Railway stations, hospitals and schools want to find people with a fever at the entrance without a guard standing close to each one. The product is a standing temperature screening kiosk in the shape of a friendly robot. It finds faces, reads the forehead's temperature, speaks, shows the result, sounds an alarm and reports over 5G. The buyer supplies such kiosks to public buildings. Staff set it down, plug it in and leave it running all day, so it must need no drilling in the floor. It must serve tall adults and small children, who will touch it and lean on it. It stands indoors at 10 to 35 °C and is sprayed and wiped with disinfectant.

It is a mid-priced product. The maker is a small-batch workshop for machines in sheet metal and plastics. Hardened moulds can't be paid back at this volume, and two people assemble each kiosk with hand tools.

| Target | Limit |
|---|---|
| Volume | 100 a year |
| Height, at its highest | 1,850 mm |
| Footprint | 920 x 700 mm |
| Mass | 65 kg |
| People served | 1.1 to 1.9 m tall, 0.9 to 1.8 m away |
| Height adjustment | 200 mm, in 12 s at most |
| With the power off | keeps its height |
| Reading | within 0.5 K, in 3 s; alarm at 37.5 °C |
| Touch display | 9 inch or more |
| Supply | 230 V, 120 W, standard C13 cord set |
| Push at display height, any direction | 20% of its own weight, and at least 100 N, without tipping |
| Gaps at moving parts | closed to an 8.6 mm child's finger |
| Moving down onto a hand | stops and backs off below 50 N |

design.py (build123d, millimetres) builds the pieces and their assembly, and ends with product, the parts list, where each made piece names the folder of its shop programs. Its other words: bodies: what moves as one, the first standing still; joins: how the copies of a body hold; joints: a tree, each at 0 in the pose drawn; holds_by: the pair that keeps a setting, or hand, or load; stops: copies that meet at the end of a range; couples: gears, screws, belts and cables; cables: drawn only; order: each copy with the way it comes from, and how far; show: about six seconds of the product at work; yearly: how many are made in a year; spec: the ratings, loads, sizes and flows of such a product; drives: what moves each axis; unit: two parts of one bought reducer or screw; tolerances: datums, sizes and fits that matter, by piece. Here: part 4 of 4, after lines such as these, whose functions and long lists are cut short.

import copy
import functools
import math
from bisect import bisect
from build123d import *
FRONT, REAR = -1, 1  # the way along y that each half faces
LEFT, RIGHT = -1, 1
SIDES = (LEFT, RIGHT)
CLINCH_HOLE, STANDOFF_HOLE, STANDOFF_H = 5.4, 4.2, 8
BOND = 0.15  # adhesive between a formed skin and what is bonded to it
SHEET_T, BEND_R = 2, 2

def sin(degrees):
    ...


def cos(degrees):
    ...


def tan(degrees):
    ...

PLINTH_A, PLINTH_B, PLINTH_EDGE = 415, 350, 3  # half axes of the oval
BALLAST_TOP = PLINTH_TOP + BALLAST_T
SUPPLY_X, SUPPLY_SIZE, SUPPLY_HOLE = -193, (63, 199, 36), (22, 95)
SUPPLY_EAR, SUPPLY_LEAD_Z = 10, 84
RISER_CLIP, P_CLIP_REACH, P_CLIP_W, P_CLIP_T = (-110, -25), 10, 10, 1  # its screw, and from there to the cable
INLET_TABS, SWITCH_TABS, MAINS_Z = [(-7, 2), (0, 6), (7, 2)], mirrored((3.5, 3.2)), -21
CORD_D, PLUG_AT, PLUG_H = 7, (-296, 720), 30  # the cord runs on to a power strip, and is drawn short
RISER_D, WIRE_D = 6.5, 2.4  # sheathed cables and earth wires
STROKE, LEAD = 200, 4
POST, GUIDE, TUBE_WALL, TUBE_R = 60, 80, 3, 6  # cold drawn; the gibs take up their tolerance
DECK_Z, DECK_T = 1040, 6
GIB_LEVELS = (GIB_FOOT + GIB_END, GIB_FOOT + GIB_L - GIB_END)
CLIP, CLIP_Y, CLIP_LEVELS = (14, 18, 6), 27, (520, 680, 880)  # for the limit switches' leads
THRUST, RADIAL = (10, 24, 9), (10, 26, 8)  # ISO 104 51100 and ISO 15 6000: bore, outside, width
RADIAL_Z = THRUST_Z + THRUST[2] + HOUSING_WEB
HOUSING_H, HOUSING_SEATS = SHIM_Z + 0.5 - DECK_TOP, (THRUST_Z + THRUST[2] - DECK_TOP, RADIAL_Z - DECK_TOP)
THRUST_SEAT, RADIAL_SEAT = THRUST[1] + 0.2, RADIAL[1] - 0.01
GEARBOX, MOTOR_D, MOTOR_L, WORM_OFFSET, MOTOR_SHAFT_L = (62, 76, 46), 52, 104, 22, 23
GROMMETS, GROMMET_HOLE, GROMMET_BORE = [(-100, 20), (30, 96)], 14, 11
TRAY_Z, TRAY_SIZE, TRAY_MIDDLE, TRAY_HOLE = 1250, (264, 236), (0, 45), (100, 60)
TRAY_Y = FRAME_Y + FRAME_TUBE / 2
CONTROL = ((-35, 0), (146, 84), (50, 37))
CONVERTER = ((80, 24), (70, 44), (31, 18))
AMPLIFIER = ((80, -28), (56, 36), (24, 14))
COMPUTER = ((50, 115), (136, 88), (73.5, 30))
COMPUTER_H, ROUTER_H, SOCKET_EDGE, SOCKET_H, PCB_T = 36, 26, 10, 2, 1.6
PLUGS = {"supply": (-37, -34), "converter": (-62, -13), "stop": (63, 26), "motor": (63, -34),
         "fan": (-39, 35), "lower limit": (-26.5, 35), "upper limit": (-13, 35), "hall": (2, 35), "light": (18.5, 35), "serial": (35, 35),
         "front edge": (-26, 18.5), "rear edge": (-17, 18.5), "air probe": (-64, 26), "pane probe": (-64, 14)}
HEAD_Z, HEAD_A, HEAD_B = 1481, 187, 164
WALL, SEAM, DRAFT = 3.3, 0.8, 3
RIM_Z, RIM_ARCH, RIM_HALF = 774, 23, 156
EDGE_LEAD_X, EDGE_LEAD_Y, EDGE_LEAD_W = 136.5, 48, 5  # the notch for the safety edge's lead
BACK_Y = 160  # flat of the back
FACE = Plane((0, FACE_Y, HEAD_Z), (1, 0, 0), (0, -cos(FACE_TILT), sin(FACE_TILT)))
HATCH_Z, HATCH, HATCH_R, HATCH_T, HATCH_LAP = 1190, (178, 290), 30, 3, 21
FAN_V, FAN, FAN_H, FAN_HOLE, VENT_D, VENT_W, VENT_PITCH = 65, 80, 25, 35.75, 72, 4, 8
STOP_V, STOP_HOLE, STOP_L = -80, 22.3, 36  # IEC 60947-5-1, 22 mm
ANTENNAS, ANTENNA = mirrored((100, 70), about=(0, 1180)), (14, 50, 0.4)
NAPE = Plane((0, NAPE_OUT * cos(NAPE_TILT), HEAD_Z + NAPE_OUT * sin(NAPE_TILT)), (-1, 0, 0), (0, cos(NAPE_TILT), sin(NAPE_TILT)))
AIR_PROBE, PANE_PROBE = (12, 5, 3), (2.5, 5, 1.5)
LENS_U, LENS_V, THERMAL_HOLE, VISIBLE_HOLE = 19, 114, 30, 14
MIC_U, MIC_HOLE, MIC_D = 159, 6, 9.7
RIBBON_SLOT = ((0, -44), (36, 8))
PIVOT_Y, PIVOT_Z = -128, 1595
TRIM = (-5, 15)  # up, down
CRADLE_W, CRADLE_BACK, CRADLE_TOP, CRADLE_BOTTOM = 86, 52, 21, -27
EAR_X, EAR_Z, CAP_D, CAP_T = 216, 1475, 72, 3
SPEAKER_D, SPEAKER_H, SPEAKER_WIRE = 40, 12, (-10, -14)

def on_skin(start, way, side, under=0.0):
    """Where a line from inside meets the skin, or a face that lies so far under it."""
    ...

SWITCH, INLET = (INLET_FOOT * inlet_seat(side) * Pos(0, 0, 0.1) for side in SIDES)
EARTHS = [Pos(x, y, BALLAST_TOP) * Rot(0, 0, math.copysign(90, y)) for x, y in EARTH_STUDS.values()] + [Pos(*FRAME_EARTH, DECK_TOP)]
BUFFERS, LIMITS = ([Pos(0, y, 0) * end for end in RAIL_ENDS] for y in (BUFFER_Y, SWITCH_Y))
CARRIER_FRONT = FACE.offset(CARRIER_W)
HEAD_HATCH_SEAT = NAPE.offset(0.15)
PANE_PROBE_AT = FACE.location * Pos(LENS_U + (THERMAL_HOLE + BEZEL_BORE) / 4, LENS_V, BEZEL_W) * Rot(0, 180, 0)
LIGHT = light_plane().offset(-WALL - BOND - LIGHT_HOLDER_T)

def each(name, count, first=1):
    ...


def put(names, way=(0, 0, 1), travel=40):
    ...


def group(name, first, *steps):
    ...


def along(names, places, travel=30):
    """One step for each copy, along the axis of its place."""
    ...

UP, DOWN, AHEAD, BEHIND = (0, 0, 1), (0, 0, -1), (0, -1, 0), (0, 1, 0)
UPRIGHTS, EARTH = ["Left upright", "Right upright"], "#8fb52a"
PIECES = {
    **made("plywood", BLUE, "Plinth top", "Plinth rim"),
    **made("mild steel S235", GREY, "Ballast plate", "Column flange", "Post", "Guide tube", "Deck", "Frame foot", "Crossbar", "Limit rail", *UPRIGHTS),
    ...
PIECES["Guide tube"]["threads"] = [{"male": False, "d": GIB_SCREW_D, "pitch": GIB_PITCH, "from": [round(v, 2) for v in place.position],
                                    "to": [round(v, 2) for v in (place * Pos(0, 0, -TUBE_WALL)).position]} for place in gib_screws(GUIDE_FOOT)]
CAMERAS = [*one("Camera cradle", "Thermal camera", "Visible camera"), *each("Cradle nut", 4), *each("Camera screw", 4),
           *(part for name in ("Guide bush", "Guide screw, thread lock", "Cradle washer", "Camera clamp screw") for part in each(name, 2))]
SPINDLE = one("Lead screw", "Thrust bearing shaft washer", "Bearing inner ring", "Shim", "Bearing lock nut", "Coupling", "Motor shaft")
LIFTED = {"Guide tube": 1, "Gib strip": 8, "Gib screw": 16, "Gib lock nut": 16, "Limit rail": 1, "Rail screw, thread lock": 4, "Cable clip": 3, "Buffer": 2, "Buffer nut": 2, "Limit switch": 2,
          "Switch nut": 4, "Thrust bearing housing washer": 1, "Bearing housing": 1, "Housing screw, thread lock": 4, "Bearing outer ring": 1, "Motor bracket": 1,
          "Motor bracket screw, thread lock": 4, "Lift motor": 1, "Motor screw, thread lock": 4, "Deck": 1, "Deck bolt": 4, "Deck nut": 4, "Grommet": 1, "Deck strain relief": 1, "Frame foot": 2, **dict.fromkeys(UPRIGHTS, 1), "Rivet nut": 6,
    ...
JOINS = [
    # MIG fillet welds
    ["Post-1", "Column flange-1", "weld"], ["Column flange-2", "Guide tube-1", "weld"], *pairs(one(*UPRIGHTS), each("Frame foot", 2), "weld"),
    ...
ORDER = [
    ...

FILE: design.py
    group("hatch", ["Hatch-1"], put(["Fan-1"], AHEAD), put(each("Fan screw", 4), BEHIND), put(each("Fan nut", 4), AHEAD), put(["Stop button-1"], BEHIND, 60),
          put(["Stop button nut-1"], AHEAD), put(["@hood 1"], BEHIND), put(each("Hood screw", 2), AHEAD)),
    put(["@hatch"], BEHIND, 60), put(each("Hatch screw", 4), BEHIND),
    group("head hatch", ["Head hatch-1"], put(["Air probe-1"], -NAPE.z_dir), put(["@hood 2"], NAPE.z_dir), put(each("Hood screw", 2, 3), -NAPE.z_dir)), put(["@head hatch"], NAPE.z_dir), put(each("Hatch screw", 2, 5), NAPE.z_dir),
    *along(["Cord connector-1"], [INLET]), put(["Mains plug-1"]),
]


def point(body, place, way):
    return [body, [round(v, 2) for v in Vector(place)], [round(v, 4) for v in Vector(way).normalized()]]


def run(d, body, *corners):
    """Straight runs through the corners, each rounded to four diameters."""
    corners = [Vector(corner) for corner in corners]
    legs = [b - a for a, b in zip(corners, corners[1:])]
    spots = [(corners[0], legs[0])]
    for corner, a, b in zip(corners[1:], legs, legs[1:]):
        reach = 4 * d * tan(a.get_angle(b) / 2)
        spots += [(corner - a.normalized() * reach, a), (corner + b.normalized() * reach, b)]
    return [point(body, place, way) for place, way in (*spots, (corners[-1], legs[-1]))]


def cable(d, colour, body, *corners):
    return {"d": d, "finish": f"{colour} plastic", "through": run(d, body, *corners)}


def plug(name, y=10):
    """Over a socket of the control board."""
    return -CONTROL[0][0] - PLUGS[name][0], y, TRAY_Z + PLUGS[name][1]


def socket(x, y):
    """From a socket on the lid of the computer or the router, out to y."""
    return (x, TRAY_Y + SHEET_T + SOCKET_H + (COMPUTER_H if x < 20 else ROUTER_H), SOCKET_Z), (x, y, SOCKET_Z)


def tail(place, x, y, *heights):
    return [(place * Pos(x, y, z)).position for z in heights]


def lug(k, *reaches):
    """Along the barrel of an earth terminal."""
    return [(EARTHS[k] * Pos(reach, 0, 2)).position for reach in reaches]


def earth_wire(*corners):
    return cable(WIRE_D, EARTH, "base", *corners)


def booted(place, y, *xs):
    """Along the side entries of a boot."""
    return [(place * Pos(x, y, MAINS_Z)).position for x in xs]


def riser(d=RISER_D, middle=(-86, -20), r=22, pitch=50, turns=11):
    """The coiled cable: it passes under the sleeve, and all its turns share the stroke, though they are drawn fixed to the base"""
    x, z, low = RISER_CLIP[0] + P_CLIP_REACH, BALLAST_TOP + P_CLIP_T + d / 2, 165
    foot = run(d, "base", (SUPPLY_X, -SUPPLY_END, SUPPLY_LEAD_Z), (SUPPLY_X, -125, SUPPLY_LEAD_Z), (-152, -125, z), (x, -73, z), (x, 20, z), (x, 20, 110))
    coil = [point("base", (middle[0] + r * cos(a), middle[1] + r * sin(a), low + pitch * a / 360), (-sin(a), cos(a), pitch / (2 * math.pi * r)))
            for a in range(180, 360 * turns + 61, 60)]
    head = run(d, "torso", (*GROMMETS[0], DECK_Z - 14), (*GROMMETS[0], 1110), (-60, 62, 1160), (plug("supply")[0], 62, 1160), plug("supply", 62), plug("supply"))
    return {"d": d, "finish": "black plastic", "through": foot + coil + [point("base", (*GROMMETS[0], z), UP) for z in (750, 815)] + head}


def camera_lead(side, x):
    start = [point("cameras", (side * LENS_U, PIVOT_Y + CRADLE_BACK + y, PIVOT_Z), BEHIND) for y in (-SHEET_T, 6)]
    rest = run(3.5, "torso", (side * LENS_U, -16, PIVOT_Z), (side * LENS_U, 14, PIVOT_Z), (side * LENS_U, 14, 1500), (x, 56, 1420), *socket(x, 56)[::-1])
    return {"d": 3.5, "finish": "black plastic", "through": start + rest}


def antenna_lead(x, spot, lane):
    """With a loop, so that the rear shell can be drawn back and the lead unplugged."""
    u, z = spot
    down = math.copysign(122 if z > 1200 else 114, -u)
    return cable(1.4, "grey", "torso", *socket(x, lane), (down, lane, SOCKET_Z), (down, lane, 1066), (down, 128, 1066),
                 (down, 128, z - 20), (-u, 128, z), (-u, BACK_Y - WALL - BOND - ANTENNA[2], z))


def probe_lead(name, lane, *corners):
    return cable(1.2, "white", "torso", *corners, (lane, 60, 1500), (lane, 60, plug(name)[2]), plug(name, 60), plug(name))


def limit_lead(k, name, turn_z, y, x):
    """Round to the clips on the guide tube's side, up it, and through the deck's grommet."""
    beside, start = GUIDE / 2 + CLIP[2] / 2, tail(LIMITS[k], 0, 0, -27, -52)
    return cable(3, "grey", "torso", *start, (beside, 60, start[1].Z), (beside, y, turn_z), (beside, y, 940 + 2 * x), (beside + 2 + x, y + 35, 965),
                 (GROMMETS[1][0] + x, GROMMETS[1][1], 1000), (GROMMETS[1][0] + x, GROMMETS[1][1], 1070), (plug(name)[0], 102, 1100), plug(name, 102), plug(name))


def edge_lead(side, name, aside):
    """Through the notch in the rim guard, and taped up the inside of its shell, past the deck."""
    wall = [on_skin((0, side * EDGE_LEAD_Y, z), (1, 0, 0), side, WALL + 1.7) for z in (RIM_Z + 4, 880, 970, 1066)]
    return cable(3, "black", "torso", *wall, *([(160, 60, 1078)] if side == FRONT else []), (plug(name)[0] + aside, 114, 1090), (plug(name)[0] + aside, 114, plug(name)[2]),
                 plug(name, 60), plug(name))


DRIVER_BACK = CARRIER_FRONT.offset(-STANDOFF_H).location
SPEAKER_Y, SPEAKER_Z = SPEAKER_WIRE[0], EAR_Z + SPEAKER_WIRE[1]
MOTOR_END, SUPPLY_END = GEARBOX[0] / 2 + MOTOR_L, SUPPLY_SIZE[1] / 2 - SUPPLY_EAR
SOCKET_Z = TRAY_Z + COMPUTER[0][1] - COMPUTER[1][1] / 2 + SOCKET_EDGE
CONVERTER_IN, CONVERTER_OUT, AMPLIFIER_X = -CONVERTER[0][0] + 28, -CONVERTER[0][0] - 28, -AMPLIFIER[0][0]

# Rails:  230 V, 1 A: cord, fused inlet, double-pole switch, supply, all sheathed or booted and all fixed to the ballast plate, where the earth core has a stud of its own
#         24 V, 8.3 A: supply, coiled riser 3 x 1 mm2, reverse-polarity transistor on the control board; the riser's third core earths the deck and frame
#         24 V, 3.5 A fuse: motor bridge; the supply gives 2.4 times that into a fault
#         24 V, 3.15 A fuse: converter; the supply gives 2.6 times that
#         24 V, 0.1 A resettable fuse, behind the bridge's: stop button and the coil of the force-guided relay
#         24 V, 0.5 A resettable fuse, behind the converter's: fan, limit switches and the 5 V step-down module
#         12 V, 5 A: converter; feeds computer, router, display driver and amplifier
#         5 V, 1 A: step-down module on the control board; feeds its controller and logic, the encoder and the light board. Cameras and touch panel take 5 V from USB
# Lift motor: DRV8874 bridge on 24 V, 3.7 A peak, through the relay, two cores
# Stop button: drops a latch that opens the relay, shorts the motor and shuts the bridge, without the controller; reset on the screen
# Safety edges: a pressed edge or a broken lead drops the same latch and bars the way down. The way up stays free, and the controller at once backs the lift off by 40 mm
# Limit switches: each bars its own direction at the bridge's input, without the controller
# Hall encoder, limit switches, safety edges, stop button, fan, belly light, air probe and pane probe: a socket each on the control board. No plug fits another's socket, but for the two edges, which share one input
# Control board: its serial socket has 5 V logic levels, and goes to the computer by a USB to 5 V TTL serial lead, never to an RS-232 or 3.3 V port
# Cameras and touch panel: USB to the computer. Screen: ribbon from the display driver, HDMI from the computer. Speakers: amplifier. Antennas: router. Microphone: computer
# Leads end in keyed plugs, and on the mains tabs in insulated receptacles, which are not drawn
CABLES = [
    cable(CORD_D, "white", "base", *tail(INLET, 0, 4, 42, 66), (45, 340, 58), (-10, 380, 45), (-110, 420, 3.5), (-183, 446, 3.5), (-274, 501, 3.5), (PLUG_AT[0], 640, 3.5),
          (PLUG_AT[0], 690, PLUG_H / 2), (*PLUG_AT, PLUG_H / 2)),
    cable(RISER_D, "black", "base", *booted(INLET, 2, 7.4, 40), *booted(SWITCH, 0, -40, -3.9)),
    cable(RISER_D, "black", "base", *booted(SWITCH, 0, 3.9, 36), (-150, 152, SUPPLY_LEAD_Z), (SUPPLY_X, 124, SUPPLY_LEAD_Z), (SUPPLY_X, SUPPLY_END, SUPPLY_LEAD_Z)),
    earth_wire(*booted(INLET, 6, -0.4, -42), *lug(0, 42, 16)),
    # the earth cores of the supply's lead and of the riser leave the sheath at its end, and run on to their studs
    *(earth_wire(*lug(k, 16, 36), (SUPPLY_X + 16, face * 106, 70), (SUPPLY_X + 16, face * SUPPLY_END, 70)) for k, face in ((1, REAR), (2, FRONT))),
    cable(WIRE_D, EARTH, "torso", *lug(3, 16, 30), (-70, 48, 1095), (-56, 68, 1152), (plug("supply")[0] + 6, 68, 1152),
          *(Vector(plug("supply", y)) + (6, 0, 0) for y in (68, 10))),
    riser(),
    cable(5, "black", "torso", (MOTOR_END, WORM_OFFSET, 1149), (160, WORM_OFFSET, 1149), (160, 80, 1149), (plug("motor")[0], 80, 1149), plug("motor", 80), plug("motor")),
    cable(4, "grey", "torso", (MOTOR_END, WORM_OFFSET, 1136), (166, WORM_OFFSET, 1136), (166, 90, 1136), (plug("hall")[0], 90, 1136), plug("hall", 90), plug("hall")),
    limit_lead(0, "lower limit", 450, CLIP_Y - 1.7, 2.5),
    limit_lead(1, "upper limit", 790, CLIP_Y + 1.7, -2.5),
    edge_lead(FRONT, "front edge", 6),
    edge_lead(REAR, "rear edge", 2),
    # the leads of both hatches are long enough to lay them aside
    cable(4, "red", "torso", (0, BACK_Y + 0.1 + HATCH_T - STOP_L, HATCH_Z + STOP_V), (0, 106, HATCH_Z + STOP_V), plug("stop", 106), plug("stop")),
    cable(3, "black", "torso", (FAN / 2, 146, 1285), (60, 146, 1285), (60, 146, 1120), (78, 122, 1120), plug("fan", 122), plug("fan")),
    probe_lead("air probe", 120, *tail(HEAD_HATCH_SEAT.location, 0, 0, -AIR_PROBE[2], -22), (40, 96, 1470), (100, 80, 1530)),
    probe_lead("pane probe", 124, *tail(PANE_PROBE_AT, 0, 0, PANE_PROBE[2], 15.5), (70, -110, 1594), (70, -10, 1570)),
    cable(3.5, "white", "torso", *tail(LIGHT.location, 0, -7, -8, -38), (-56, -108, 1070), (-56, -50, 1166), (-56, 44, 1166), (plug("light")[0], 44, 1240), plug("light", 44), plug("light")),
    cable(4, "red", "torso", plug("converter"), plug("converter", 34), (CONVERTER_IN, 34, 1274), (CONVERTER_IN, 14, 1274)),
    cable(3, "red", "torso", (CONVERTER_OUT, 14, 1265), (CONVERTER_OUT, 32, 1265), (AMPLIFIER_X - 14, 32, 1209), (AMPLIFIER_X - 14, 12, 1209)),
    cable(3.5, "red", "torso", (CONVERTER_OUT, 14, 1271), (CONVERTER_OUT, 62, 1271), *socket(-74, 62)[::-1]),
    cable(3.5, "red", "torso", (CONVERTER_OUT, 14, 1277), (CONVERTER_OUT, 48, 1277), (-70, 48, 1308), (40, 48, 1308), *socket(58, 48)[::-1]),
    cable(3.5, "red", "torso", (CONVERTER_OUT, 14, 1283), (CONVERTER_OUT, 34, 1283), (-126, 40, 1310), (-126, 40, 1440), *tail(DRIVER_BACK, -24, 22, -70, -8)),
    cable(5, "black", "torso", *socket(-48, 66), (-48, 66, 1440), *tail(DRIVER_BACK, 4, 22, -80, -8)),
    cable(0.6, "white", "torso", *tail(CARRIER_FRONT.location, *RIBBON_SLOT[0], 0, -20), *tail(DRIVER_BACK, 0, -23, -12, -4)),
    cable(3, "black", "torso", *socket(-102, 54), (-102, 54, 1426), *tail(CARRIER_FRONT.location, -12, RIBBON_SLOT[0][1], -60, 0)),
    camera_lead(LEFT, -20),
    camera_lead(RIGHT, -8),
    cable(4, "blue", "torso", *socket(4, 66), *socket(70, 66)[::-1]),
    cable(3, "grey", "torso", *socket(-34, 58), plug("serial", 58), plug("serial")),
    cable(3, "black", "torso", *socket(-62, 76), (AMPLIFIER_X - 22, 76, 1224), (AMPLIFIER_X - 22, 10, 1224)),
    cable(2, "black", "torso", *socket(-88, 76), (-88, 76, 1400), (112, 52, 1412), (164, 6, 1440), (164, -50, 1444), *tail(FACE.location, MIC_U, 0, -30, -5)),
    *(cable(3, "black", "torso", (x, 12, 1209), (x, 90, 1209), (x, 90, 1380), (side * 130, 70, 1440), (side * 158, SPEAKER_Y + 12, SPEAKER_Z), (side * 170, SPEAKER_Y, SPEAKER_Z),
            (side * (EAR_X - 5), SPEAKER_Y, SPEAKER_Z)) for side, x in zip(SIDES, (AMPLIFIER_X, AMPLIFIER_X + 12))),
    *(antenna_lead(x, spot, lane) for x, spot, lane in zip((100, 93, 86, 79), ANTENNAS, (98, 104, 112, 108))),
]

product = {
    "name": "5G temperature screening service robot",
    "yearly": 100,
    "pieces": PIECES,
    "bodies": {"base": ["Plinth top-1"], "torso": ["Column flange-2", "Earth terminal-4", "Earth screw-4",
                                                  *(part for name, count in LIFTED.items() for part in each(name, count))],
               "spindle": SPINDLE, "cameras": CAMERAS},
    "joins": JOINS,
    "joints": [
        {"name": "lift", "type": "slide", "on": "base", "moves": "torso", "at": [0, 0, GIB_LEVELS[1]], "axis": UP, "range": [-STROKE, 0]},
        {"name": "lead screw", "type": "hinge", "on": "torso", "moves": "spindle", "at": [0, 0, RADIAL_Z], "axis": UP},
        {"name": "camera trim", "type": "hinge", "on": "torso", "moves": "cameras", "at": [0, PIVOT_Y, PIVOT_Z], "axis": [1, 0, 0], "range": TRIM,
         "holds_by": ["Camera cradle-1", "Camera yoke-1"]}],
    "stops": [{"joint": "lift", "at": 0, "between": ["Buffer-1", "Stop dog-1"]}, {"joint": "lift", "at": -STROKE, "between": ["Buffer-2", "Stop dog-1"]},
              *({"joint": "camera trim", "at": end, "between": ["Camera clamp screw-1", "Camera yoke-1"]} for end in TRIM)],
    # the motor turns the screw and the lift follows; the couple is written the other way round
    "couples": [{"follows": "lead screw", "drive": "lift", "ratio": 360 / LEAD, "between": ["Lead screw-1", "Lead nut-1"], "unit": True}],
    # 0.19 N m x 10 x 0.7 at the screw, which takes 1.75 N mm a newton and locks itself; the bridge's current limit sets the peak
    "drives": [{"joint": "lift", "by": ["Lift motor-1", "Motor shaft-1"], "rated": 500, "peak": 800, "speed": 20}],
    "tolerances": {"Bearing housing": {"features": [{"at": [RADIAL_SEAT / 2, 0, HOUSING_H - RADIAL[2] / 2], "size": "JS6"}]}},
    "cables": CABLES,
    "order": ORDER,
    "show": [{"light": True, "seconds": 0.5}, {"move": {"lift": -STROKE}, "seconds": 2}, {"move": {"camera trim": TRIM[1]}, "seconds": 0.7},
             {"move": {"camera trim": 0}, "seconds": 0.7}, {"move": {"lift": 0}, "seconds": 2}],
    "spec": {"size": [2 * PLINTH_A, None, HEAD_Z + HEAD_B], "grams": 57000, "volts": 230, "watts": 120},
}
